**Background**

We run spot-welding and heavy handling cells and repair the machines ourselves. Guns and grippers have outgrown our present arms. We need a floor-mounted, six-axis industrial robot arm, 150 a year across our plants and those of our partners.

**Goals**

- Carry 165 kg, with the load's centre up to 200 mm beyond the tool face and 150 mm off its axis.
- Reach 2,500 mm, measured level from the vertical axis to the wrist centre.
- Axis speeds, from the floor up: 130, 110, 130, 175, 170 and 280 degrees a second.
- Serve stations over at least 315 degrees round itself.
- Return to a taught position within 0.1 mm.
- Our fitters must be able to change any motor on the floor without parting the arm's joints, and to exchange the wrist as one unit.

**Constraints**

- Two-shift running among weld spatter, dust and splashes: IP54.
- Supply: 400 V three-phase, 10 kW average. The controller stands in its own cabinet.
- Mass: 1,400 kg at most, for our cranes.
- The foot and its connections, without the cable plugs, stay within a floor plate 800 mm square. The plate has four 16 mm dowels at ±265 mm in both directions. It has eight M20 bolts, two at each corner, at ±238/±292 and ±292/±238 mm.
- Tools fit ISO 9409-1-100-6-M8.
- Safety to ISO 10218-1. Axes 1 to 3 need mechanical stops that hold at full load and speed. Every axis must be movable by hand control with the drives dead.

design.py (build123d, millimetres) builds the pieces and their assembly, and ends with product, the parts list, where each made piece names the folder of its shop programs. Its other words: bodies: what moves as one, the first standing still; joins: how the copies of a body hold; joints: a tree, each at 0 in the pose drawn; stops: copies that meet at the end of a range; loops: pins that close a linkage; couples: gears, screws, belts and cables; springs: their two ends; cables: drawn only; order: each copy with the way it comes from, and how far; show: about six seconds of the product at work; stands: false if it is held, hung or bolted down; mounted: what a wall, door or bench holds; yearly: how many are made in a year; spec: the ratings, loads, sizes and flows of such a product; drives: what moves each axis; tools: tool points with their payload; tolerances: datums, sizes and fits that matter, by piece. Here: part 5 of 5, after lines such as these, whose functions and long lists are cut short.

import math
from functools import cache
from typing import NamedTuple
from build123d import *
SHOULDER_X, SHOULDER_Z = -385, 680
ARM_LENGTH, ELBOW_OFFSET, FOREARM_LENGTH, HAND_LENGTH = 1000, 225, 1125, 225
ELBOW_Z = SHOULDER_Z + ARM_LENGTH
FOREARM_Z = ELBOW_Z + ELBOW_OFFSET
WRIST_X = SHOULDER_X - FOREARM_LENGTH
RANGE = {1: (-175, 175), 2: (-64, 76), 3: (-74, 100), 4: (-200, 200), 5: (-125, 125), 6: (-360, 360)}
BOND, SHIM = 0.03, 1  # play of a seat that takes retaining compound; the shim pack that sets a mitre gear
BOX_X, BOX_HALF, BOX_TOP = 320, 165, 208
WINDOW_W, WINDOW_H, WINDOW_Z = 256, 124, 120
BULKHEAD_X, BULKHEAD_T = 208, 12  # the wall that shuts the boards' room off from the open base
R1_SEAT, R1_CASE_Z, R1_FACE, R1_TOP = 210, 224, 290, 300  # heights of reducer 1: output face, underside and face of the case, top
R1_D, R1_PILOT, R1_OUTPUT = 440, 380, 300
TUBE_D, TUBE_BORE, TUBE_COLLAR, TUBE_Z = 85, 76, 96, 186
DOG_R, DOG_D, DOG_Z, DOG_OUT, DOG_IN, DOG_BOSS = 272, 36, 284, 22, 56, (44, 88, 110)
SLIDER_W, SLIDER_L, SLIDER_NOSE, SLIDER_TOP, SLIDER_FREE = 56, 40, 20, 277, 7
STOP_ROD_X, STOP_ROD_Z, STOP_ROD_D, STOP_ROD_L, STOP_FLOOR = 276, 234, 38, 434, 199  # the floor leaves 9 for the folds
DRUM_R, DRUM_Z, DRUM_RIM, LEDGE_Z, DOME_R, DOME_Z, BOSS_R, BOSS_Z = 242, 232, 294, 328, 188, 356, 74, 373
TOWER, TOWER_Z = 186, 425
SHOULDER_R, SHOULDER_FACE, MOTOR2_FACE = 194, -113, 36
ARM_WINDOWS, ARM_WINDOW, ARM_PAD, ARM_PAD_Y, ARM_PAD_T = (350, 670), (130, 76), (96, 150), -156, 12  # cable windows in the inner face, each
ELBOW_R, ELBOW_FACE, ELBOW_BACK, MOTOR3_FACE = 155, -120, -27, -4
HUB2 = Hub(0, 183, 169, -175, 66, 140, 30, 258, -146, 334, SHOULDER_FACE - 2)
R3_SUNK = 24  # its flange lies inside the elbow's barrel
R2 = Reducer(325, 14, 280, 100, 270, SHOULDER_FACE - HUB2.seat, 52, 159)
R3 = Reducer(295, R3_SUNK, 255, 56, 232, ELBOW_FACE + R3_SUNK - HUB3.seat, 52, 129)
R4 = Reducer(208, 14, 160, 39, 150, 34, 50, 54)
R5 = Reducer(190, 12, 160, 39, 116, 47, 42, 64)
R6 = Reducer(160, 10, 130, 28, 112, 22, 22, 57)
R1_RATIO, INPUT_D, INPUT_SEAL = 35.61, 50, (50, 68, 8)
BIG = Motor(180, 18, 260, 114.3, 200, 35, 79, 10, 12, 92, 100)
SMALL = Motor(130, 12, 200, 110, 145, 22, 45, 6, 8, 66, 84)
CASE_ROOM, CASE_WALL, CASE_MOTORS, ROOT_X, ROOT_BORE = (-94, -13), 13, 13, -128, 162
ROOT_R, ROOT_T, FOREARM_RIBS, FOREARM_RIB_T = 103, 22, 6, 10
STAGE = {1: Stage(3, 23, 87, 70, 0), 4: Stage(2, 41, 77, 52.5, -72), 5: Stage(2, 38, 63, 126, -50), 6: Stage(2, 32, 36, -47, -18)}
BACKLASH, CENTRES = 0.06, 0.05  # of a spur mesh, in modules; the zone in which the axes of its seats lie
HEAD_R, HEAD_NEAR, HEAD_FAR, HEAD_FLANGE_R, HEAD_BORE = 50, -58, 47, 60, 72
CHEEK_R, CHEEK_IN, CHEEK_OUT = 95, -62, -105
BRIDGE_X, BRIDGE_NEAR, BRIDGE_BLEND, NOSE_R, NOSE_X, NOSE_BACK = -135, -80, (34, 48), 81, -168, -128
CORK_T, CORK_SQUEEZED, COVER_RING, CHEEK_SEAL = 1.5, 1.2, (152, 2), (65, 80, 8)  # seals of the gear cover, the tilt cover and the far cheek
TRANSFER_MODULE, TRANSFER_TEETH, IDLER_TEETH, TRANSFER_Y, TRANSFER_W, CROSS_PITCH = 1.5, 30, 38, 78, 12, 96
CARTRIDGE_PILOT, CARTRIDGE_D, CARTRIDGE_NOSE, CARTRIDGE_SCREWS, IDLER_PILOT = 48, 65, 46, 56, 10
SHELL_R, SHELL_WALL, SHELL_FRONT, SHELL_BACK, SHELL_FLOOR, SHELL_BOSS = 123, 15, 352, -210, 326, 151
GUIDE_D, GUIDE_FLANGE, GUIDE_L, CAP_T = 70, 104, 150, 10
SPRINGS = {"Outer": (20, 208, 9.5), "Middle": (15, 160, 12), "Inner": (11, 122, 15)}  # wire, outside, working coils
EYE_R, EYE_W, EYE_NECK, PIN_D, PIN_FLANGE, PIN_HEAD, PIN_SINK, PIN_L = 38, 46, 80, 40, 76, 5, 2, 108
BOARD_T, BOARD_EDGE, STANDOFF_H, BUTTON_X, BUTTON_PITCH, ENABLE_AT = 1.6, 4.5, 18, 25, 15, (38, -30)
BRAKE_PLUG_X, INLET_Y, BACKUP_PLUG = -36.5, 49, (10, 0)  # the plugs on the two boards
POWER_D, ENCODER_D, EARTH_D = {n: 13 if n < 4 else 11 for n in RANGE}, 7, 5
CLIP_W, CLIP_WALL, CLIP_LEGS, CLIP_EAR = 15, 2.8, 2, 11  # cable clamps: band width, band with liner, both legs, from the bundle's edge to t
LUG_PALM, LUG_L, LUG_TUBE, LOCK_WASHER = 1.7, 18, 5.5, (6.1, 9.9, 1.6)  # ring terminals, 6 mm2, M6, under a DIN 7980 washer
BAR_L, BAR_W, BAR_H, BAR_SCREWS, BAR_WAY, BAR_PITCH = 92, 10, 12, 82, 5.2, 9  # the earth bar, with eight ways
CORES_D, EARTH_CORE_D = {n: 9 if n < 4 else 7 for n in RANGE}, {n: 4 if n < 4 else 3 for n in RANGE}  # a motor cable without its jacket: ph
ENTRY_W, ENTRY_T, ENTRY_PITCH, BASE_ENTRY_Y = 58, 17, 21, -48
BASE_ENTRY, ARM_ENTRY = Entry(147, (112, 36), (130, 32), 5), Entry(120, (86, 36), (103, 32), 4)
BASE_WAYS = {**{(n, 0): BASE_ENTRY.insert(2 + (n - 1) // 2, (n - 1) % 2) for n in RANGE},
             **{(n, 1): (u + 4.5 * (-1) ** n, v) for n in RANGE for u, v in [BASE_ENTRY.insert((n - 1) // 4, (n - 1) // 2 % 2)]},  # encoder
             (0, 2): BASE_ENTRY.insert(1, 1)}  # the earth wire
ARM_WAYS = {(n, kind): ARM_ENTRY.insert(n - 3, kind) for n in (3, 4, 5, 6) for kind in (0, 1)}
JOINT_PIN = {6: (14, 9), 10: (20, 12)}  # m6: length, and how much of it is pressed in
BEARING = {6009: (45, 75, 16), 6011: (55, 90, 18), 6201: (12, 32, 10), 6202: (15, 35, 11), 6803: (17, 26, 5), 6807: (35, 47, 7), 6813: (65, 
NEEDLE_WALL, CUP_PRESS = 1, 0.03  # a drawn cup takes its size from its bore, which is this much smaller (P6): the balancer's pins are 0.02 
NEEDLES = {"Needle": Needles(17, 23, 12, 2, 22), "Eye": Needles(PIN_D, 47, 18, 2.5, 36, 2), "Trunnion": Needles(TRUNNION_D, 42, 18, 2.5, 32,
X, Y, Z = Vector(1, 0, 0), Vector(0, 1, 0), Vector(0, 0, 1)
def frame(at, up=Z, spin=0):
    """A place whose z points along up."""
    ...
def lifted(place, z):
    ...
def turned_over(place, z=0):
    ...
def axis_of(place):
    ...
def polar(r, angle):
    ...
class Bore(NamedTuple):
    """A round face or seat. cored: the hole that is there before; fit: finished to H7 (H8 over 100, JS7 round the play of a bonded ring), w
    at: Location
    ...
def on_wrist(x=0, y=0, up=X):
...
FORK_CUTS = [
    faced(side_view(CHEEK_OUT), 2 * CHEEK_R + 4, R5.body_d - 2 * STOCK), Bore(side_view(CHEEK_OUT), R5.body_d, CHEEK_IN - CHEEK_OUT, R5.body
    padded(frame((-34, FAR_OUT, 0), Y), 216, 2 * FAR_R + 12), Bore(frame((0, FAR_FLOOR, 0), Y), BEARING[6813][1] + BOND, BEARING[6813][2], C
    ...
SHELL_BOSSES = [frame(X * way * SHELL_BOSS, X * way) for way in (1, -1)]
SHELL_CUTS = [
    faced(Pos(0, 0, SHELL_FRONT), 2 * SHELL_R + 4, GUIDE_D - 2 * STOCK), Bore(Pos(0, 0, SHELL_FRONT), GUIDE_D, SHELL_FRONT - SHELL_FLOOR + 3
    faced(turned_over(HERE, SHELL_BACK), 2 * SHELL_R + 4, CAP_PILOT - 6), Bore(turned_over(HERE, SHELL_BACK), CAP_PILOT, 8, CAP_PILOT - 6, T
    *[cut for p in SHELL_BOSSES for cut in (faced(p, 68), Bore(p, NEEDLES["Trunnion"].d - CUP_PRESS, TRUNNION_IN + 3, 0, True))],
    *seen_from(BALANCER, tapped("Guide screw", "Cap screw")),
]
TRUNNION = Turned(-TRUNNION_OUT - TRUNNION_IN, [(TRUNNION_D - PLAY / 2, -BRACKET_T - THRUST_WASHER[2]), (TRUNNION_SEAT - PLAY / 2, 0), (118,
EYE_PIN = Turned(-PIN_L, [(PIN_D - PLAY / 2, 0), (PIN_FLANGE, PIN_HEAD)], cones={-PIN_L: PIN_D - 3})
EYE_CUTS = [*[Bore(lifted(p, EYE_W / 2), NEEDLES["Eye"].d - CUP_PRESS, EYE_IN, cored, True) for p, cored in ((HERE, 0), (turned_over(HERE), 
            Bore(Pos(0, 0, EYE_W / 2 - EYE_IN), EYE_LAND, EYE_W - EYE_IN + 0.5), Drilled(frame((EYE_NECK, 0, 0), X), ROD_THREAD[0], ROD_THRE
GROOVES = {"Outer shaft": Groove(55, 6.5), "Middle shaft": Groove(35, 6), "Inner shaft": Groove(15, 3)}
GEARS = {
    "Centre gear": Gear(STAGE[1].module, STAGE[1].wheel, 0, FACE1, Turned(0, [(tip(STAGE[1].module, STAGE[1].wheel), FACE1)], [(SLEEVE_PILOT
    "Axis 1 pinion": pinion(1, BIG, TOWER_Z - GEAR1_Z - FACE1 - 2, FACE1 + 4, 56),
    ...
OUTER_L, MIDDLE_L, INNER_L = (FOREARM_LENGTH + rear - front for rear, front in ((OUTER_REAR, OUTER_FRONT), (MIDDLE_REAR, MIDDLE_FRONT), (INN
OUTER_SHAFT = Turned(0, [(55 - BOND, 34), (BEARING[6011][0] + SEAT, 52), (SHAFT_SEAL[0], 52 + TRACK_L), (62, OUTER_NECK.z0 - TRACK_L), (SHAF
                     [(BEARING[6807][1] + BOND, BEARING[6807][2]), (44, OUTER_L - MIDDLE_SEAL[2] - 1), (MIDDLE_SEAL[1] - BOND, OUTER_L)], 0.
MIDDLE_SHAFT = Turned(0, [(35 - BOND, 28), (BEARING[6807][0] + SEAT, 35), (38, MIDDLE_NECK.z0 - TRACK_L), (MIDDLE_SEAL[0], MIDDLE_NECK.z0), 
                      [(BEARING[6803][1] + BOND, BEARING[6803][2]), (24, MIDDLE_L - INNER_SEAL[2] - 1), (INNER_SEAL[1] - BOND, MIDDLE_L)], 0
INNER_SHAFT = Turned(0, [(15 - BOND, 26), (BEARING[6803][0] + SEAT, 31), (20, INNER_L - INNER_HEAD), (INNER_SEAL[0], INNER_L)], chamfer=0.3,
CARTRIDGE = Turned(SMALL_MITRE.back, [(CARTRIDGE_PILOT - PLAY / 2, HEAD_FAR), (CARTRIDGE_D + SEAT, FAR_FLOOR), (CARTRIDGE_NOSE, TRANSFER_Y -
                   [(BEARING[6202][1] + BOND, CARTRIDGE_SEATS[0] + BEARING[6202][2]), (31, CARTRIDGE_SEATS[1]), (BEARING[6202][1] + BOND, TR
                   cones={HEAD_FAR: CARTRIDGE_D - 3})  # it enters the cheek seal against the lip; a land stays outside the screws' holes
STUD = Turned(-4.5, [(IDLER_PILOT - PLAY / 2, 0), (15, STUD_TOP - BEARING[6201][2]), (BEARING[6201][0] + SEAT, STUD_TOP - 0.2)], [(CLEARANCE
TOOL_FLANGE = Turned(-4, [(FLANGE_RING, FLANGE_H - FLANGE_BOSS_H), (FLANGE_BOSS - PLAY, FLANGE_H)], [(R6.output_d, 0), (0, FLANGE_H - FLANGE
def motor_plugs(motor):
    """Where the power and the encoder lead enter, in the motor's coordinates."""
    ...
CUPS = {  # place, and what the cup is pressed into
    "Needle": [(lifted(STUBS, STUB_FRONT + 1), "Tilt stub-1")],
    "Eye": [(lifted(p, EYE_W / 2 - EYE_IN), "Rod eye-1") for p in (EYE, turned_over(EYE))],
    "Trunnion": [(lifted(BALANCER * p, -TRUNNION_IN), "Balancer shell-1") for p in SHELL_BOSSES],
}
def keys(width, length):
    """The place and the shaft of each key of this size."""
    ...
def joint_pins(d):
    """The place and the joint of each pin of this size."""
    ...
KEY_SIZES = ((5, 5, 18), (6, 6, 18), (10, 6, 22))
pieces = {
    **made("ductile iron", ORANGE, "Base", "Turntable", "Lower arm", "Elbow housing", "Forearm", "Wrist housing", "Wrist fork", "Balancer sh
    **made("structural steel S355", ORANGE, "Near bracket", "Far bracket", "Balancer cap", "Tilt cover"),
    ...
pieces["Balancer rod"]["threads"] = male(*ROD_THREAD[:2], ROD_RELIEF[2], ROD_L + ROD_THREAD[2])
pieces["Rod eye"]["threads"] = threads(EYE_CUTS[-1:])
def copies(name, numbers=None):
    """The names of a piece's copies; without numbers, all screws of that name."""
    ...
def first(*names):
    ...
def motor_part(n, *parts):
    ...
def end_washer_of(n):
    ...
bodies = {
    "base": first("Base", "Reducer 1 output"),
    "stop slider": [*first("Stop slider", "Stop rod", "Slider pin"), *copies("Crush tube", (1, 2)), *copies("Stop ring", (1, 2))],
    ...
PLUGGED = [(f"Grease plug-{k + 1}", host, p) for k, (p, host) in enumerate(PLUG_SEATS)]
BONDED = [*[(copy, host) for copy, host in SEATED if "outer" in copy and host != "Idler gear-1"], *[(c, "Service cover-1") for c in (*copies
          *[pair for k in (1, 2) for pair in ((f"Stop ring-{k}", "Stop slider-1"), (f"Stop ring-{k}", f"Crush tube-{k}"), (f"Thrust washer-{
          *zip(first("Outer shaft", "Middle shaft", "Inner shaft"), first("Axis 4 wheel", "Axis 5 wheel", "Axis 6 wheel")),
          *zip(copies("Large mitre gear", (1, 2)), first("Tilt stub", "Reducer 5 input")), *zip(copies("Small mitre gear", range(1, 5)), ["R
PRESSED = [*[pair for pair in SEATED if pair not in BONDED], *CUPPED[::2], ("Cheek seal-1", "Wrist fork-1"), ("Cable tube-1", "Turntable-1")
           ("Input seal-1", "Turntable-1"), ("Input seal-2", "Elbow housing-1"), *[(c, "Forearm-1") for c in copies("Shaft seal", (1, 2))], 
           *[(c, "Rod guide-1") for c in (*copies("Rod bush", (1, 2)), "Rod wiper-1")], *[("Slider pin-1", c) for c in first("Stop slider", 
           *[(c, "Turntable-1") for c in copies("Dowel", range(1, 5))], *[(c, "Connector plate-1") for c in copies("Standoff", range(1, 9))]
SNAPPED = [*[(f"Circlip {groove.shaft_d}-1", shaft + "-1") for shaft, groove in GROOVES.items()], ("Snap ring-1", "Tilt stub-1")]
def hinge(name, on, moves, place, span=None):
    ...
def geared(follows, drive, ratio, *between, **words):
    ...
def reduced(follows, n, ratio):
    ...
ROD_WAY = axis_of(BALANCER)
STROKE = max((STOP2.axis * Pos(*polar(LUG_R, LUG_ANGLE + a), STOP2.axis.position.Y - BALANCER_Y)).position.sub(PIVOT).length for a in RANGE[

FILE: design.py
joints = [
    hinge("axis 1", "base", "turntable", Pos(0, 0, R1_FACE), RANGE[1]), hinge("axis 2", "turntable", "lower arm", REDUCER[2], RANGE[2]), hinge("axis 3", "lower arm", "upper arm", turned_over(REDUCER[3]), RANGE[3]),
    hinge("axis 4", "upper arm", "wrist", REDUCER[4], RANGE[4]), hinge("axis 5", "wrist", "fork", on_wrist(up=-Y), RANGE[5]), hinge("axis 6", "fork", "flange", REDUCER[6], RANGE[6]),
    hinge("balancer swing", "turntable", "balancer", frame(PIVOT, Y)),
    {"name": "balancer stroke", "type": "slide", "on": "balancer", "moves": "rod", "at": list(lifted(BALANCER, SHELL_FRONT).position), "axis": list(ROD_WAY), "range": [-1, math.ceil(STROKE)]},
    {"name": "stop slider", "type": "slide", "on": "base", "moves": "stop slider", "at": list(STOP_ROD.position), "axis": list(Y), "range": [-SLIDER_FREE, SLIDER_FREE]},
    hinge("centre gear", "turntable", "centre gear", WHEEL[1]), *[hinge(f"rotor {n}", "turntable" if n < 3 else "upper arm", f"rotor {n}", MOTOR[n]) for n in range(1, 7)],
    hinge("outer shaft", "upper arm", "outer shaft", WHEEL[4]), hinge("middle shaft", "upper arm", "middle shaft", WHEEL[5]), hinge("inner shaft", "upper arm", "inner shaft", WHEEL[6]),
    hinge("tilt input", "fork", "tilt input", TILT_INPUT), hinge("cross shaft 1", "fork", "cross shaft 1", lifted(CROSS1, HEAD_FAR)), hinge("idler", "fork", "idler", lifted(IDLER, TRANSFER_Y)),
    hinge("cross shaft 2", "fork", "cross shaft 2", lifted(CROSS2, HEAD_FAR)), hinge("roll input", "fork", "roll input", ROLL_INPUT),
]
couples = [  # each ratio holds with the other axes at rest; that axis 4 also turns shafts 5 and 6, and axis 5 shaft 6, which the controller makes up for, is left out
    reduced("centre gear", 1, -R1_RATIO), geared("rotor 1", "centre gear", TURNS[1], "Axis 1 pinion-1", "Centre gear-1"), reduced("rotor 2", 2, R2.ratio), reduced("rotor 3", 3, R3.ratio),
    reduced("outer shaft", 4, R4.ratio), geared("rotor 4", "outer shaft", TURNS[4], "Axis 4 pinion-1", "Axis 4 wheel-1"),
    reduced("tilt input", 5, -R5.ratio), geared("middle shaft", "tilt input", (1 / R5.ratio - 1) / TURNS["tilt"], "Large mitre gear-1", "Large mitre gear-2"), geared("rotor 5", "middle shaft", TURNS[5], "Axis 5 pinion-1", "Axis 5 wheel-1"),
    reduced("roll input", 6, R6.ratio), geared("cross shaft 2", "roll input", 1 / TURNS["roll"], "Small mitre gear-3", "Small mitre gear-4"), geared("idler", "cross shaft 2", -TRANSFER_TEETH / IDLER_TEETH, "Idler gear-1", "Cross shaft-2"),
    geared("cross shaft 1", "idler", -IDLER_TEETH / TRANSFER_TEETH, "Cross shaft-1", "Idler gear-1"), geared("inner shaft", "cross shaft 1", -1 / TURNS["cross 1"], "Small mitre gear-1", "Small mitre gear-2"),
    geared("rotor 6", "inner shaft", TURNS[6], "Axis 6 pinion-1", "Axis 6 wheel-1"),
]
RATINGS = {1: (3100, 7800, 130), 2: (4700, 12200, 110), 3: (3700, 9300, 130), 4: (960, 2400, 175), 5: (960, 2400, 170), 6: (500, 1250, 280)}  # N m rated, N m peak, degrees a second
drives = [{"joint": f"axis {n}", "by": motor_part(n, "stator", "rotor"), "rated": rated, "peak": peak, "speed": speed, "brake": True, **({"with": f"axis {n - 1}"} if n > 4 else {})} for n, (rated, peak, speed) in RATINGS.items()]
# Motor 6 turns with axis 4 as well as with axis 5; the balancer, which gives axis 2 1900 N m against its weight at 30 degrees and 4400 at 76, is in no rating


def put(names, way=None, travel=60):
    return {"put": [names] if isinstance(names, str) else names, **({"from": list(way), "travel": travel} if way else {})}


def group(name, steps, way, travel):
    """Built aside, then put in as one."""
    return [{"group": name, "steps": steps}, put("@" + name, way, travel)]


def fasten(*names):
    return [put(copies(name + " screw"), axis_of(SCREWS[name + " screw"].face), SCREWS[name + " screw"].length + 5) for name in names]


def reducer(n):
    return first(*[f"Reducer {n} {part}" for part in ("case", "output", "input")])


def bearing(number, k, way, travel):
    return put([f"Bearing {number} {ring} ring-{k}" for ring in ("outer", "inner")], way, travel)


def key_into(shaft):
    return [put(f"Key {w}x{l}-{k + 1}", axis_of(p), 6) for w, _, l in KEY_SIZES for k, (p, host) in enumerate(keys(w, l)) if host == shaft]


def plug_up(piece):
    return [put(copy, axis_of(p), PLUG_L + 4) for copy, host, p in PLUGGED if host.startswith(piece + "-")]


def cup_up(name):
    return [put([f"{name} bearing {part}-{k + 1}" for part in ("cup", "needles")], axis_of(p) * (1 if NEEDLES[name].seal else -1), NEEDLES[name].length + 6) for k, (p, _) in enumerate(CUPS[name])]


def pin_up(joint):
    d = PINNED[joint][1]
    return put([f"Diamond pin {d}-{k + 1}" for k, (_, name) in enumerate(joint_pins(d)) if name == joint], axis_of(SCREWS[joint + " screw"].face), JOINT_PIN[d][1] + 2)


def fit_motor(n):
    way = axis_of(MOTOR[n])
    geared_end = [put(f"Axis {n} pinion-1", way, 90), put(end_washer_of(n), way, 70), *fasten(f"Pinion {n} thread lock")] if n in STAGE else []
    return [*group(f"motor {n}", [put(motor_part(n, "stator", "rotor", "brake", "encoder")), put(motor_part(n, "O-ring"), way, 90), *geared_end], -way, 130), *fasten(f"Motor {n}", *[f"Pinion {n} thread lock"] * (n not in STAGE))]


def fit_cartridge(k):
    """The first takes the far cheek's bearing on the bench, pressed flush with its screws' face; the outer ring then slides into the fork."""
    steps = [put(f"Cartridge-{k}"), *[bearing(6813, 1, Y, 20)] * (k == 1), *group(f"cross shaft {k}", [put(f"Cross shaft-{k}"), bearing(6202, 2 * k, -Y, 65)], Y, 65), bearing(6202, 2 * k - 1, -Y, 35),
             put(f"Small shim-{k + 1}", -Y, 25), *key_into(f"Cross shaft-{k}"), put(f"Small mitre gear-{k + 1}", -Y, 25)]
    return [*group(f"cartridge {k}", steps, Y, 90), *fasten(f"Cartridge {k}")]


def fit_wheel(n, shaft, travel):
    return [*key_into(shaft + "-1"), put(f"Axis {n} wheel-1", X, travel), put(f"Circlip {GROOVES[shaft].shaft_d}-1", X, 10)]


def fit(fitting, screw, *washer):
    """A fitting, and its screws."""
    return [*[put(copy, axis_of(SCREWS[screw + " screw"].face), 20) for copy in (fitting, *washer)], *fasten(screw)]


order = [
    put("Base-1"), put("Tube seal-1", Z, 30), put("Drain plug-1", axis_of(DRAIN), DRAIN_PLUG_L + 4),
    *group("stop slider", [put("Stop slider-1"), *[put(f"{name}-{k + 1}", -axis_of(p), 10) for name in ("Stop ring", "Crush tube") for k, p in enumerate(CRUSH_TUBES)]], Z, 70),
    put("Stop rod-1", Y, STOP_ROD_L), put("Slider pin-1", X, SLIDER_W + 5),
    *group("turntable", [put("Turntable-1"), put("Cable tube-1", -Z, 150), put("Stop dog-1", -Z, DOG_IN + 5), *plug_up("Turntable"), pin_up("Turntable"),
                         *group("reducer 1", [put(reducer(1)), put("Centre gear-1", Z, 20), *fasten("Centre gear"), pin_up("Base")], -Z, 160), *fasten("Turntable")], Z, 100),
    *fasten("Base"), *fit_motor(1), *fit("Large cable clip-1", "Shoulder clip"), *fit("Small cable clip-1", "Motor clip"),
    put("Input seal-1", Y, 20), pin_up("Shoulder case"), *group("reducer 2", [put(reducer(2)), pin_up("Shoulder hub")], -Y, 160), *fasten("Shoulder case"), *fit_motor(2),
    *group("lower arm", [put("Lower arm-1"), *[step for name in ("Shoulder", "Elbow") for k in (1, 2) for step in fit(f"{name} buffer-{k}", f"{name} buffer {k}")]], -Y, 80), *fasten("Shoulder hub", "Shoulder inner"),
    *group("elbow", [put("Elbow housing-1"), *plug_up("Elbow housing"), put("Input seal-2", Y, 20), pin_up("Elbow case"),
                     *group("reducer 3", [put(reducer(3)), pin_up("Elbow hub")], -Y, 130), *fasten("Elbow case"), *fit_motor(3)], Y, 80),
    *fasten("Elbow hub", "Elbow inner"), pin_up("Forearm"),
    *group("forearm", [put("Forearm-1"), *plug_up("Forearm"), put("Shaft seal-2", -X, 100), pin_up("Collar"),
                       *group("outer shaft", [put("Outer shaft-1"), put("Middle seal-1", -X, 12)], X, OUTER_L), put("Shaft seal-1", X, 75), bearing(6011, 1, X, 60), *fit_wheel(4, "Outer shaft", 40),
                       *group("middle shaft", [put("Middle shaft-1"), put("Inner seal-1", -X, 8)], X, MIDDLE_L), bearing(6807, 1, X, 40), *fit_wheel(5, "Middle shaft", 30),
                       put("Inner shaft-1", X, INNER_L), bearing(6803, 1, X, 40), *fit_wheel(6, "Inner shaft", 30)], -X, 130),
    *[{"put": [copy], "path": [list(-45 * X), list(2 * (p.position - ROOT.position))]} for copy, p in zip(copies("Forearm screw"), SCREWS["Forearm screw"].places(0))],
    *fit_motor(4), *fit_motor(5), *fit_motor(6),
    *group("wrist", [put("Wrist housing-1"), *plug_up("Wrist housing"), pin_up("Wrist"),
                     *group("stubs", [put("Tilt stub-1"), bearing(6009, 1, -X, 85), bearing(6009, 2, X, 85), *cup_up("Needle"), *group("roll stub", [put("Roll stub-1"), bearing(6803, 2, X, 45)], X, 250), put("Snap ring-1", X, 60),
                                      put("Large shim-1", -X, 50), put("Small shim-1", -X, 25), *key_into("Tilt stub-1"), *key_into("Roll stub-1"), put("Large mitre gear-1", -X, 50), put("Small mitre gear-1", -X, 25)], X, 210),
                     put(reducer(4), X, 70), *fasten("Wrist")], -X, 80), *fasten("Collar"),  # it plugs into the three shafts, whose motors are turned until their splines meet
    *group("fork", [put("Wrist fork-1"), *plug_up("Wrist fork"), put("Cheek seal-1", Y, 40), pin_up("Tilt cover"), pin_up("Nose")], -X, 170), pin_up("Tilt"),
    *group("tilt reducer", [put(reducer(5)), put("Large shim-2", Y, 30), *key_into("Reducer 5 input-1"), put("Large mitre gear-2", Y, 30)], -Y, 100), *fasten("Tilt"),
    *group("tilt cover", [put("Tilt cover-1"), *plug_up("Tilt cover"), put("Tilt cover O-ring-1", Y, 10)], -Y, 20), *fasten("Tilt cover"),
    *fit_cartridge(1), *fit_cartridge(2), put("Idler stud-1", Y, 30), *group("idler", [put("Idler gear-1"), bearing(6201, 1, Y, 15)], Y, 20), put("Idler washer-1", Y, 10), *fasten("Idler"),
    put("Gear cover gasket-1", Y, 20), put("Gear cover-1", Y, 20), *fasten("Gear cover"),
    *group("roll reducer", [put(reducer(6)), pin_up("Flange"), put("Small shim-4", X, 25), *key_into("Reducer 6 input-1"), put("Small mitre gear-4", X, 25)], -X, 70), *fasten("Nose"),
    put("Tool flange-1", -X, 20), *fasten("Flange"), *plug_up("Tool flange"),
    put(copies("Dowel", (3, 4)), Y, 20), put("Far bracket-1", Y, 30), *fasten("Far bracket"),
    *group("balancer", [put("Balancer shell-1"), *cup_up("Trunnion"), *[put(f"Thrust washer-{k + 1}", axis_of(BALANCER * p), 5) for k, p in enumerate(SHELL_BOSSES)],
                        *group("guide", [put("Rod guide-1"), put("Rod bush-1", -ROD_WAY, 45), put("Rod bush-2", ROD_WAY, 52), put("Rod wiper-1", ROD_WAY, 10)], ROD_WAY, GUIDE_L + 10), *fasten("Guide"),
                        *[put(f"{name} spring-1", -ROD_WAY, 560) for name in SPRINGS], put("Balancer rod-1", ROD_WAY, 560), put("Spring piston-1", -ROD_WAY, 90), *fasten("Piston"),
                        put("Balancer cap-1", -ROD_WAY, 20), *fasten("Cap"), *group("eye", [put("Rod eye-1"), *cup_up("Eye")], ROD_WAY, 40)], -ROD_WAY, 130),  # the cap goes on in a guarded press
    put("Eye pin-1", -Y, 120), *fasten("Pin"), *plug_up("Eye pin"), put(copies("Dowel", (1, 2)), -Y, 20), put("Near bracket-1", -Y, 30), *fasten("Near bracket"),
    put("Trunnion-1", -Y, 50), put("Trunnion-2", Y, 50), *fasten("Near trunnion", "Far trunnion"), *plug_up("Trunnion"), put("Yoke-1", Z, 80), *fasten("Yoke"),
    *fit("Large cable clip-2", "Elbow clip"), *fit("Arm cable entry-2", "Upper entry"), *fit("Arm cable entry-1", "Lower entry"), *fit("Earth terminal-2", "Arm earth", "Earth lock washer-2"),
    *fit("Base cable entry-1", "Base entry"), *fit("Earth bar-1", "Bar earth"), *fit("Earth terminal-1", "Box earth", "Earth lock washer-1"), put("Plate gasket-1", X, 10),
    *group("connector plate", [put("Connector plate-1"), put(copies("Standoff", range(1, 9)), X, 15), put(first("Power socket", "Signal socket"), X, 30), *fasten("Socket"),
                               put(first("Brake release board", "Battery board"), -X, 20), *fasten("Board")], X, 40), *fasten("Plate"),

    *group("service cover", [put("Service cover-1"), put(copies("Rubber key", range(1, len(BUTTON_KEYS) + 1)), -X, 15), put("Light pipe-1", X, 30), put("Service gasket-1", -X, 10)], X, 25), *fasten("Service"),
]


def point(body, at, way):
    return [body, list(Vector(at)), list(Vector(way).normalized())]


def strand(body, at, way, spot):
    """A cable's point in a bundle whose middle passes at."""
    return point(body, (frame(at, way) * Pos(*spot)).position, way)


def in_clip(name):
    place, d = CLIPS[name]
    return lifted(place, d / 2 + CLIP_WALL).position


def from_socket(socket, u, v):
    return point("base", (SOCKET_PLACES[socket] * Pos(u, v, -22)).position, -X)


def at_terminal(body, name, way):
    return point(body, (EARTHS[name] * Pos(LUG_L, 0, LUG_TUBE / 2)).position, Plane(EARTHS[name]).x_dir * way)


def through_entry(body, name, spot, way):
    """Straight through a frame, and the wall under it."""
    return [point(body, (ENTRIES[name] * Pos(*spot, z)).position, axis_of(ENTRIES[name]) * way) for z in (0, ENTRY_T)[::way]]


def up_the_tube(start, spot):
    return [point("base", (70 + spot[0] / 2, (start[1] + 3 * spot[1]) / 4, 100 - spot[0]), (-1, -start[1] / 200, 0)), point("base", (*spot, TUBE_Z - 4), Z), point("turntable", (*spot, BOSS_Z + 8), Z)]


# The two slack loops, as body, place and direction: 1,090 long for axis 2's range, 820 for axis 3's
# Each lies in a wrap-round braided sleeve, tied every 100, and is drawn as its cables
SHOULDER_LOOP = [("turntable", in_clip("Shoulder"), Z), ("turntable", (-5, 85, 770), (-0.1, 0.6, 0.8)), ("turntable", (-60, 225, 955), (-0.4, 0.35, 0.85)),
                 ("lower arm", (-215, 195, 1140), (-0.65, -0.7, 0.25)), ("lower arm", (-340, 20, 1075), (-0.45, -0.8, -0.4))]
ELBOW_LOOP = [("lower arm", (-415, 30, 1285), (-0.15, 0.95, -0.25)), ("lower arm", (-390, 190, 1345), (0.45, 0.2, 0.85)), ("upper arm", (-285, 80, 1505), (0.25, -0.65, 0.7)), ("upper arm", in_clip("Elbow"), Z)]


# In the connector box every lead makes a loop, so that the plate can be drawn off by 250 with its sockets wired. The motor cables' jackets and screens end at the entry frame
LOOP_X, LOOP_Y, LOOP_R, LOOP_BEND = 262, 58, 43, 34
BOX_LOOP = [("base", (LOOP_X, LOOP_Y + u, WINDOW_Z + v), (0, -v, u)) for u, v in (polar(LOOP_R, angle) for angle in (-90, 0, 90))]


def round_the_box(start, lane, *end):
    """From the back of a socket round the loop, and on to the entry frame if an end is given."""
    loop = [strand(*stop, lane) for stop in BOX_LOOP]

    def swing(stop, to, sense):
        (_, y, z), (x, _, level) = stop[1], to[1]
        way = Vector(0, LOOP_Y - LOOP_BEND - y, level - z).normalized()
        return point("base", Vector(x, y, z) + way * LOOP_BEND, way * sense)
    return [start, swing(start, loop[0], 1), *loop, *[p for stop in end for p in (swing(stop, loop[-1], -1), stop)]]


def in_the_box(n, kind):
    u, v = BASE_WAYS[n, kind]
    start = from_socket(kind, 10 * (u - BASE_ENTRY.insert(3 - 2.5 * kind, 0)[0]) / ENTRY_PITCH, v - 20)
    return round_the_box(start, (10 * ((n - 1) % 3 - 1), 12 - 16 * kind - 8 * (n > 3)), through_entry("base", "Base", (u, v), -1)[0])


def to_the_bar(spot, k):
    """An earth core, from the entry frame up into a way of the bar."""
    start, way = (ENTRIES["Base"] * Pos(*spot, ENTRY_T)).position, (EARTH_BAR * BAR_WAYS[k]).position
    return [point("base", start, X), point("base", start + Vector(16, 16, 0), Y), point("base", way + Vector(16, -14, -36), (-0.6, 0.7, 0.3)), point("base", way - Z * BAR_W / 2, Z)]


def backward(way):
    return [point(body, at, -Vector(heading)) for body, at, heading in way[::-1]]


def lead(n, kind):
    """The power (0) or encoder (1) cable of motor n, from the entry frame through the cable tube and the lower arm."""
    plug, out = (MOTOR[n] * Pos(motor_plugs(BIG if n < 4 else SMALL)[kind])).position, Plane(MOTOR[n]).x_dir
    way = through_entry("base", "Base", BASE_WAYS[n, kind], -1)
    way += up_the_tube(way[-1][1], polar(10 if kind else 24, 60 * n + 30 * kind))
    if n < 3:  # over the turntable's web
        spot = polar(8.3 if kind else 6, 180 * n + 90 * kind)
        way += [strand("turntable", in_clip("Motor"), Z, spot), strand("turntable", (-75, 70, 750), (-0.45, 0.85, 0.1), spot)]
        bend = point("turntable", plug + Vector(-65, -8, 55 - 15 * kind), (-0.1, 0.3, -1)) if n == 1 else point("turntable", plug + Vector(85, -55, 25), (-0.4, 0.85, -0.35))
        return [*way, bend, point("turntable", plug, -out)]
    spot, (u, v) = polar(13.9 if kind else 9, 90 * n + 45 * kind), ARM_WAYS[n, kind]
    way += [*[strand(*stop, spot) for stop in SHOULDER_LOOP], *through_entry("lower arm", "Lower", (u, v), -1)]
    way += [point("lower arm", (SHOULDER_X + v * side, -226 - 0.6 * u, SHOULDER_Z + z), Z) for side, z in ((-1, ARM_WINDOWS[0] + 85), (1, ARM_WINDOWS[1] - 85))]
    way += [*through_entry("lower arm", "Upper", (u, v), 1), *[strand(*stop, spot) for stop in ELBOW_LOOP]]
    if n == 5:
        way.append(point("upper arm", (SHOULDER_X + 142 + 16 * kind, -38, ELBOW_Z + 112), (0.1 + 0.2 * kind, -0.3, 1)))
    else:  # under the lowest wrist motor, to the far side
        way.append(strand("upper arm", (SHOULDER_X + 135, 70, ELBOW_Z + 72), (0.3, 1, 0), spot))
        way.append(point("upper arm", plug + Vector(62, -32, 40), (0, 0.7, -0.7)) if n == 3 else point("upper arm", (plug.X, plug.Y + 55 + 25 * (n == 4), plug.Z - 50), Z))
    return [*way, point("upper arm", plug, -out)]


def board_lead(start, plug, way, *between):
    """From the back of a socket to a plug on a board."""
    return [start, *[point("base", *stop) for stop in between], point("base", plug.position, way)]


# Rails, all from the cabinet, which fuses them, through the two sockets in the base:
#   400 V three-phase from six servo drives, through the power socket (40 A contacts): motors 1 to 3 take 16 A, 40 A at peak, by cables of 4 x 4 mm2; motors 4 to 6 take 9 A, 26 A at peak, by 4 x 1.5 mm2.
#   24 V, 1 A a brake, switched on the plus side by each drive, through the signal socket and the brake release board to the brake pair in each motor cable; a 33 V suppressor across each coil lets it drop fast.
#   Rescue 24 V, which no stop button cuts, from the cabinet's buffered supply or from a battery pack plugged into the signal socket: through the board's 7.5 A fuse to a relay's contact, which is open
#   unless the enable key is held; from there through a MOSFET and a 2 A fuse to the brake whose key is held too. No single failed part lifts a brake.
#   5 V, 0.2 A an encoder, from each drive through the signal socket and the encoder cable, which also carries the thermistor and the 3.6 V of the battery board.
#   Earth: 6 mm2 from the power socket's two earth contacts, to the base's stud and to the earth bar. The bar takes the lower arm's earth wire and the fourth core of each motor cable,
#   which earths its motor, and with it the turntable or the upper arm. The entry frame bonds the cables' screens to the base.
#   The stop buttons sit on the cabinet and the pendant: two channels cut the drives' torque and their brake outputs.
# The brake and battery leads join the motor and encoder cables at the back of the sockets, and are drawn that far
EARTH, BAR_INLET = "#9fb82e plastic", (EARTH_BAR * BAR_WAYS[0]).position + Z * BAR_W / 2
cables = [{"d": d, "finish": finish, "through": way} for n in RANGE for (u, v) in [BASE_WAYS[n, 0]] for d, finish, way in (
    (CORES_D[n], "black rubber", in_the_box(n, 0)), (EARTH_CORE_D[n], EARTH, to_the_bar((u, v - 4), 7 - n)), (POWER_D[n], "black rubber", lead(n, 0)), (ENCODER_D, "black rubber", [*in_the_box(n, 1), *lead(n, 1)[1:]]))]
cables += [{"d": EARTH_D, "finish": EARTH, "through": [*round_the_box(from_socket(0, 0, -48), (-18, -4)), point("base", (BULKHEAD_X + 32, 22, WINDOW_Z + 8), -Z), at_terminal("base", "Box", -1)]},
           {"d": EARTH_D, "finish": EARTH, "through": [*round_the_box(from_socket(0, 0, 48), (-18, 4)), point("base", BAR_INLET + Vector(17, -8, 19), -X), point("base", BAR_INLET, -Z)]},
           {"d": EARTH_D, "finish": "black rubber", "through": [*backward(to_the_bar(BASE_WAYS[0, 2], 7)), through_entry("base", "Base", BASE_WAYS[0, 2], -1)[1], *up_the_tube((0, BASE_ENTRY_Y), (0, 0)), *[point(*stop) for stop in SHOULDER_LOOP],
                                                                point("lower arm", (EARTHS["Arm"] * Pos(50, 0, 45)).position, -Y), at_terminal("lower arm", "Arm", -1)]}]
cables += [{"d": 3, "finish": "black rubber", "through": way} for way in (
    *[board_lead(from_socket(0, -8, 1.1 * v), BRAKE_BOARD_PLACE * Pos(BRAKE_PLUG_X - 6, v, BOARD_T + 2.5), Y, ((BOX_X - 36, -33, WINDOW_Z + v), Y), ((BOX_X - 22, -17, WINDOW_Z + v), (0.8, 0.6, 0))) for _, v in BUTTONS],
    board_lead(from_socket(1, 0, 34), BRAKE_BOARD_PLACE * Pos(-2, INLET_Y, -10), X, ((BOX_X - 60, -40, WINDOW_Z + 46), Y)),
    board_lead(from_socket(1, 0, -34), BATTERY_BOARD_PLACE * Pos(*BACKUP_PLUG, -6), X, ((BOX_X - 50, -50, WINDOW_Z - 50), Y), ((BOX_X - 55, 70, WINDOW_Z - 20), (0, 1, 0.4))))]


def gauged_at(seat):
    """A seat is measured half-way down; the eye pin's, which crosses the gap of the clevis, in the near ear."""
    through_clevis = seat.d == PIN_D and seat.depth > PIN_L
    return list(lifted(seat.at, -seat.depth / (8 if through_clevis else 2)).position)


def turned_fit(shape, k, size, inner=False, **words):
    """The k-th diameter of a turned piece."""
    steps = shape.inside if inner else shape.outside
    ends = [shape.start, *[z for _, z in steps]]
    return {"at": [0, -steps[k][0] / 2, (ends[k] + ends[k + 1]) / 2], "size": size, **words}


SEATS = {"Base": BASE_CUTS, "Turntable": TURNTABLE_CUTS, "Lower arm": LOWER_ARM_CUTS, "Elbow housing": ELBOW_CUTS, "Forearm": FOREARM_CUTS, "Wrist housing": WRIST_CUTS, "Wrist fork": FORK_CUTS, "Balancer shell": SHELL_CUTS, "Rod eye": EYE_CUTS}
IN_LINE, TRANSFER_CENTRES, FAR_CENTRES = 0.02, 0.04, 0.08  # zones of seats that share an axis, of the transfer gears, and of seats in the long castings that their meshes' backlash covers
PLACED = {  # datums: the face that carries the piece, its pilot, and a face that clocks it; then, by diameter, the zone in which the axis of a seat lies
    "Turntable": ([[(R1_D + R1_PILOT) / 4, 0, R1_FACE], [R1_PILOT / 2, 0, (R1_FACE + R1_TOP) / 2], [SHOULDER_X, SHOULDER_FACE, SHOULDER_Z + HUB2.r - 8]], {BIG.spigot: CENTRES, R2.body_d: CENTRES}),
    "Elbow housing": ([[ROOT_X, 0, ELBOW_OFFSET - ROOT_R + 5], [ROOT_X + ROOT_PILOT_H / 2, ROOT_BORE / 2, ELBOW_OFFSET], [0, ELBOW_FACE + R3_SUNK, -R3.body_d / 2 - 3]], {SMALL.spigot: CENTRES, BIG.spigot: CENTRES, R3.body_d: CENTRES}),
    "Forearm": ([[ROOT_R - 4, 0, 0], [ROOT_PILOT_D / 2, 0, -ROOT_PILOT_H / 2]], {BEARING[6011][1] + BOND: FAR_CENTRES, R4.body_d: 1.5 * FAR_CENTRES, SHAFT_SEAL[1]: 1.5 * FAR_CENTRES}),
    "Wrist housing": ([[0, HEAD_NEAR, HEAD_FLANGE_R - 4], [0, HEAD_NEAR + 4, HEAD_BORE / 2], [WRIST_SEAT, 0, R4.output_d / 2 - 5]], {CARTRIDGE_PILOT: 1.5 * IN_LINE, BEARING[6009][1] + BOND: CENTRES, R4.output_d: CENTRES}),
    "Rod eye": ([[0, EYE_R - 6, EYE_W / 2], [0, (NEEDLES["Eye"].d - CUP_PRESS) / 2, EYE_W / 4]], {NEEDLES["Eye"].d - CUP_PRESS: 1.5 * IN_LINE}),
    "Wrist fork": ([[0, CHEEK_OUT, R5.body_d / 2 + 2], [0, CHEEK_OUT + 10, R5.body_d / 2], [NOSE_X, 0, R6.body_d / 2 + 3]],
                   {BEARING[6813][1] + BOND: 1.5 * IN_LINE, CHEEK_SEAL[1]: CENTRES, CARTRIDGE_PILOT: TRANSFER_CENTRES, IDLER_PILOT: TRANSFER_CENTRES, R6.body_d: CENTRES}),
}
tolerances = {name: {"general": "ISO 2768-mK", "features": []} for name in SEATS}
for name, cuts in SEATS.items():
    datums, zones = PLACED.get(name, ([], {}))
    for seat in (f for f in cuts if isinstance(f, Bore) and f.fit):
        size = "JS6" if seat.d in [n.d - CUP_PRESS for n in NEEDLES.values()] else "H8" if seat.d > 100 else "H7" if seat.d == round(seat.d, 1) else "JS7"
        tolerances[name]["features"].append({"at": gauged_at(seat), "d": round(seat.d, 2), "size": size, **({"position": zones[seat.d]} if seat.d in zones else {})})
    tolerances[name].update({"datums": datums} if datums else {})
next(f for f in tolerances["Turntable"]["features"] if f["d"] == round(BIG.spigot, 2) and f["at"][2] < TOWER_Z)["position"] = 2 * CENTRES  # motor 1: its mesh has the most backlash
tolerances["Forearm"]["features"].append({"at": [0, ROOT_PILOT_D / 2, -ROOT_PILOT_H / 2], "size": "js8"})
TURNED_FITS = {  # datums, then fits
    "Tool flange": ([[0, -R6.output_d / 2 + 4, 0], [0, -R6.output_d / 2, -2]], [turned_fit(TOOL_FLANGE, 0, "H7", True), turned_fit(TOOL_FLANGE, 1, "js7", position=CENTRES), turned_fit(TOOL_FLANGE, 2, "H7", True, position=CENTRES)]),
    "Cartridge": ([[0, -CARTRIDGE_SCREWS / 2, HEAD_FAR], [0, -CARTRIDGE_PILOT / 2, HEAD_FAR - 5]],
                  [turned_fit(CARTRIDGE, 0, "js6"), turned_fit(CARTRIDGE, 1, "js6", position=IN_LINE), *[turned_fit(CARTRIDGE, k, "JS7", True, position=1.5 * IN_LINE) for k in (0, 2)]]),
    "Idler stud": ([[0, -IDLER_PILOT / 2 - 1, 0], [0, -STUD.outside[0][0] / 2, -2]], [turned_fit(STUD, 0, "js7"), turned_fit(STUD, 2, "js6", position=IN_LINE)]),
    "Idler gear": ([], [turned_fit(GEARS["Idler gear"].blank, 1, "JS6", True)]),
    "Outer shaft": ([], [turned_fit(OUTER_SHAFT, 1, "js6"), *[turned_fit(OUTER_SHAFT, k, "h8", ra=0.4) for k in (2, 4)]]),
    "Middle shaft": ([], [turned_fit(MIDDLE_SHAFT, 1, "js6"), turned_fit(MIDDLE_SHAFT, 3, "h8", ra=0.4)]),
    "Inner shaft": ([], [turned_fit(INNER_SHAFT, 1, "js6"), turned_fit(INNER_SHAFT, 3, "h8", ra=0.4)]),
    "Eye pin": ([], [turned_fit(EYE_PIN, 0, "js6", ra=0.4)]), "Trunnion": ([], [turned_fit(TRUNNION, 0, "js6", ra=0.4), turned_fit(TRUNNION, 1, "js6")]),
}
tolerances.update({name: {"general": "ISO 2768-mK", "features": fits, **({"datums": datums} if datums else {})} for name, (datums, fits) in TURNED_FITS.items()})
tolerances["together"] = [["Turntable", "Near bracket"], ["Turntable", "Far bracket"], ["Stop slider", "Stop rod"]]  # the pins' holes take a last pass of the reamer with both pieces in place

product = {
    "name": "Six-axis industrial robot arm, 165 kg payload, 2500 mm reach",
    "yearly": 150,
    "pieces": pieces,
    "bodies": bodies,
    "joins": [*[[a, b, "press"] for a, b in PRESSED], *[[a, b, "glue"] for a, b in BONDED], *[[a, b, "snap"] for a, b in SNAPPED]],
    "joints": joints,
    "loops": [{"between": ["rod", "lower arm"], "at": list(PIN.position), "axis": list(Y)}],
    "couples": couples,
    "stops": [{"joint": "stop slider", "at": way * SLIDER_FREE, "between": [f"Crush tube-{k + 1}", "Base-1"]} for k, way in enumerate((-1, 1))],
    "springs": [{"copy": f"{name} spring-1", "from": ["balancer", list(lifted(BALANCER, z1).position)], "to": ["rod", list(lifted(BALANCER, z0).position)]} for name, (z0, z1) in SPRING_SEATS.items()],
    "drives": drives,
    "tools": [{"on": "Tool flange-1", "at": [WRIST_X - HAND_LENGTH, 0, FOREARM_Z], "payload_kg": 165}],
    "cables": cables,
    "tolerances": tolerances,
    "order": order,
    "show": [{"move": {"axis 1": -50, "axis 2": 40, "axis 3": -10, "axis 5": 60}, "seconds": 1.3}, {"move": {"axis 6": 180}, "seconds": 0.8},
             {"move": {"axis 1": 10, "axis 2": -25, "axis 3": 25, "axis 5": 20}, "seconds": 1.1}, {"move": {"axis 1": 70, "axis 2": 50, "axis 3": 40, "axis 4": 120, "axis 5": -70, "axis 6": -180}, "seconds": 1.5},
             {"move": {f"axis {n}": 0 for n in RANGE}, "seconds": 1.3}],
    "stands": False,
    "mounted": ["Base-1"],
    "spec": {"grams": 1250000, "volts": 400, "watts": 10000, "ip": 54},
}
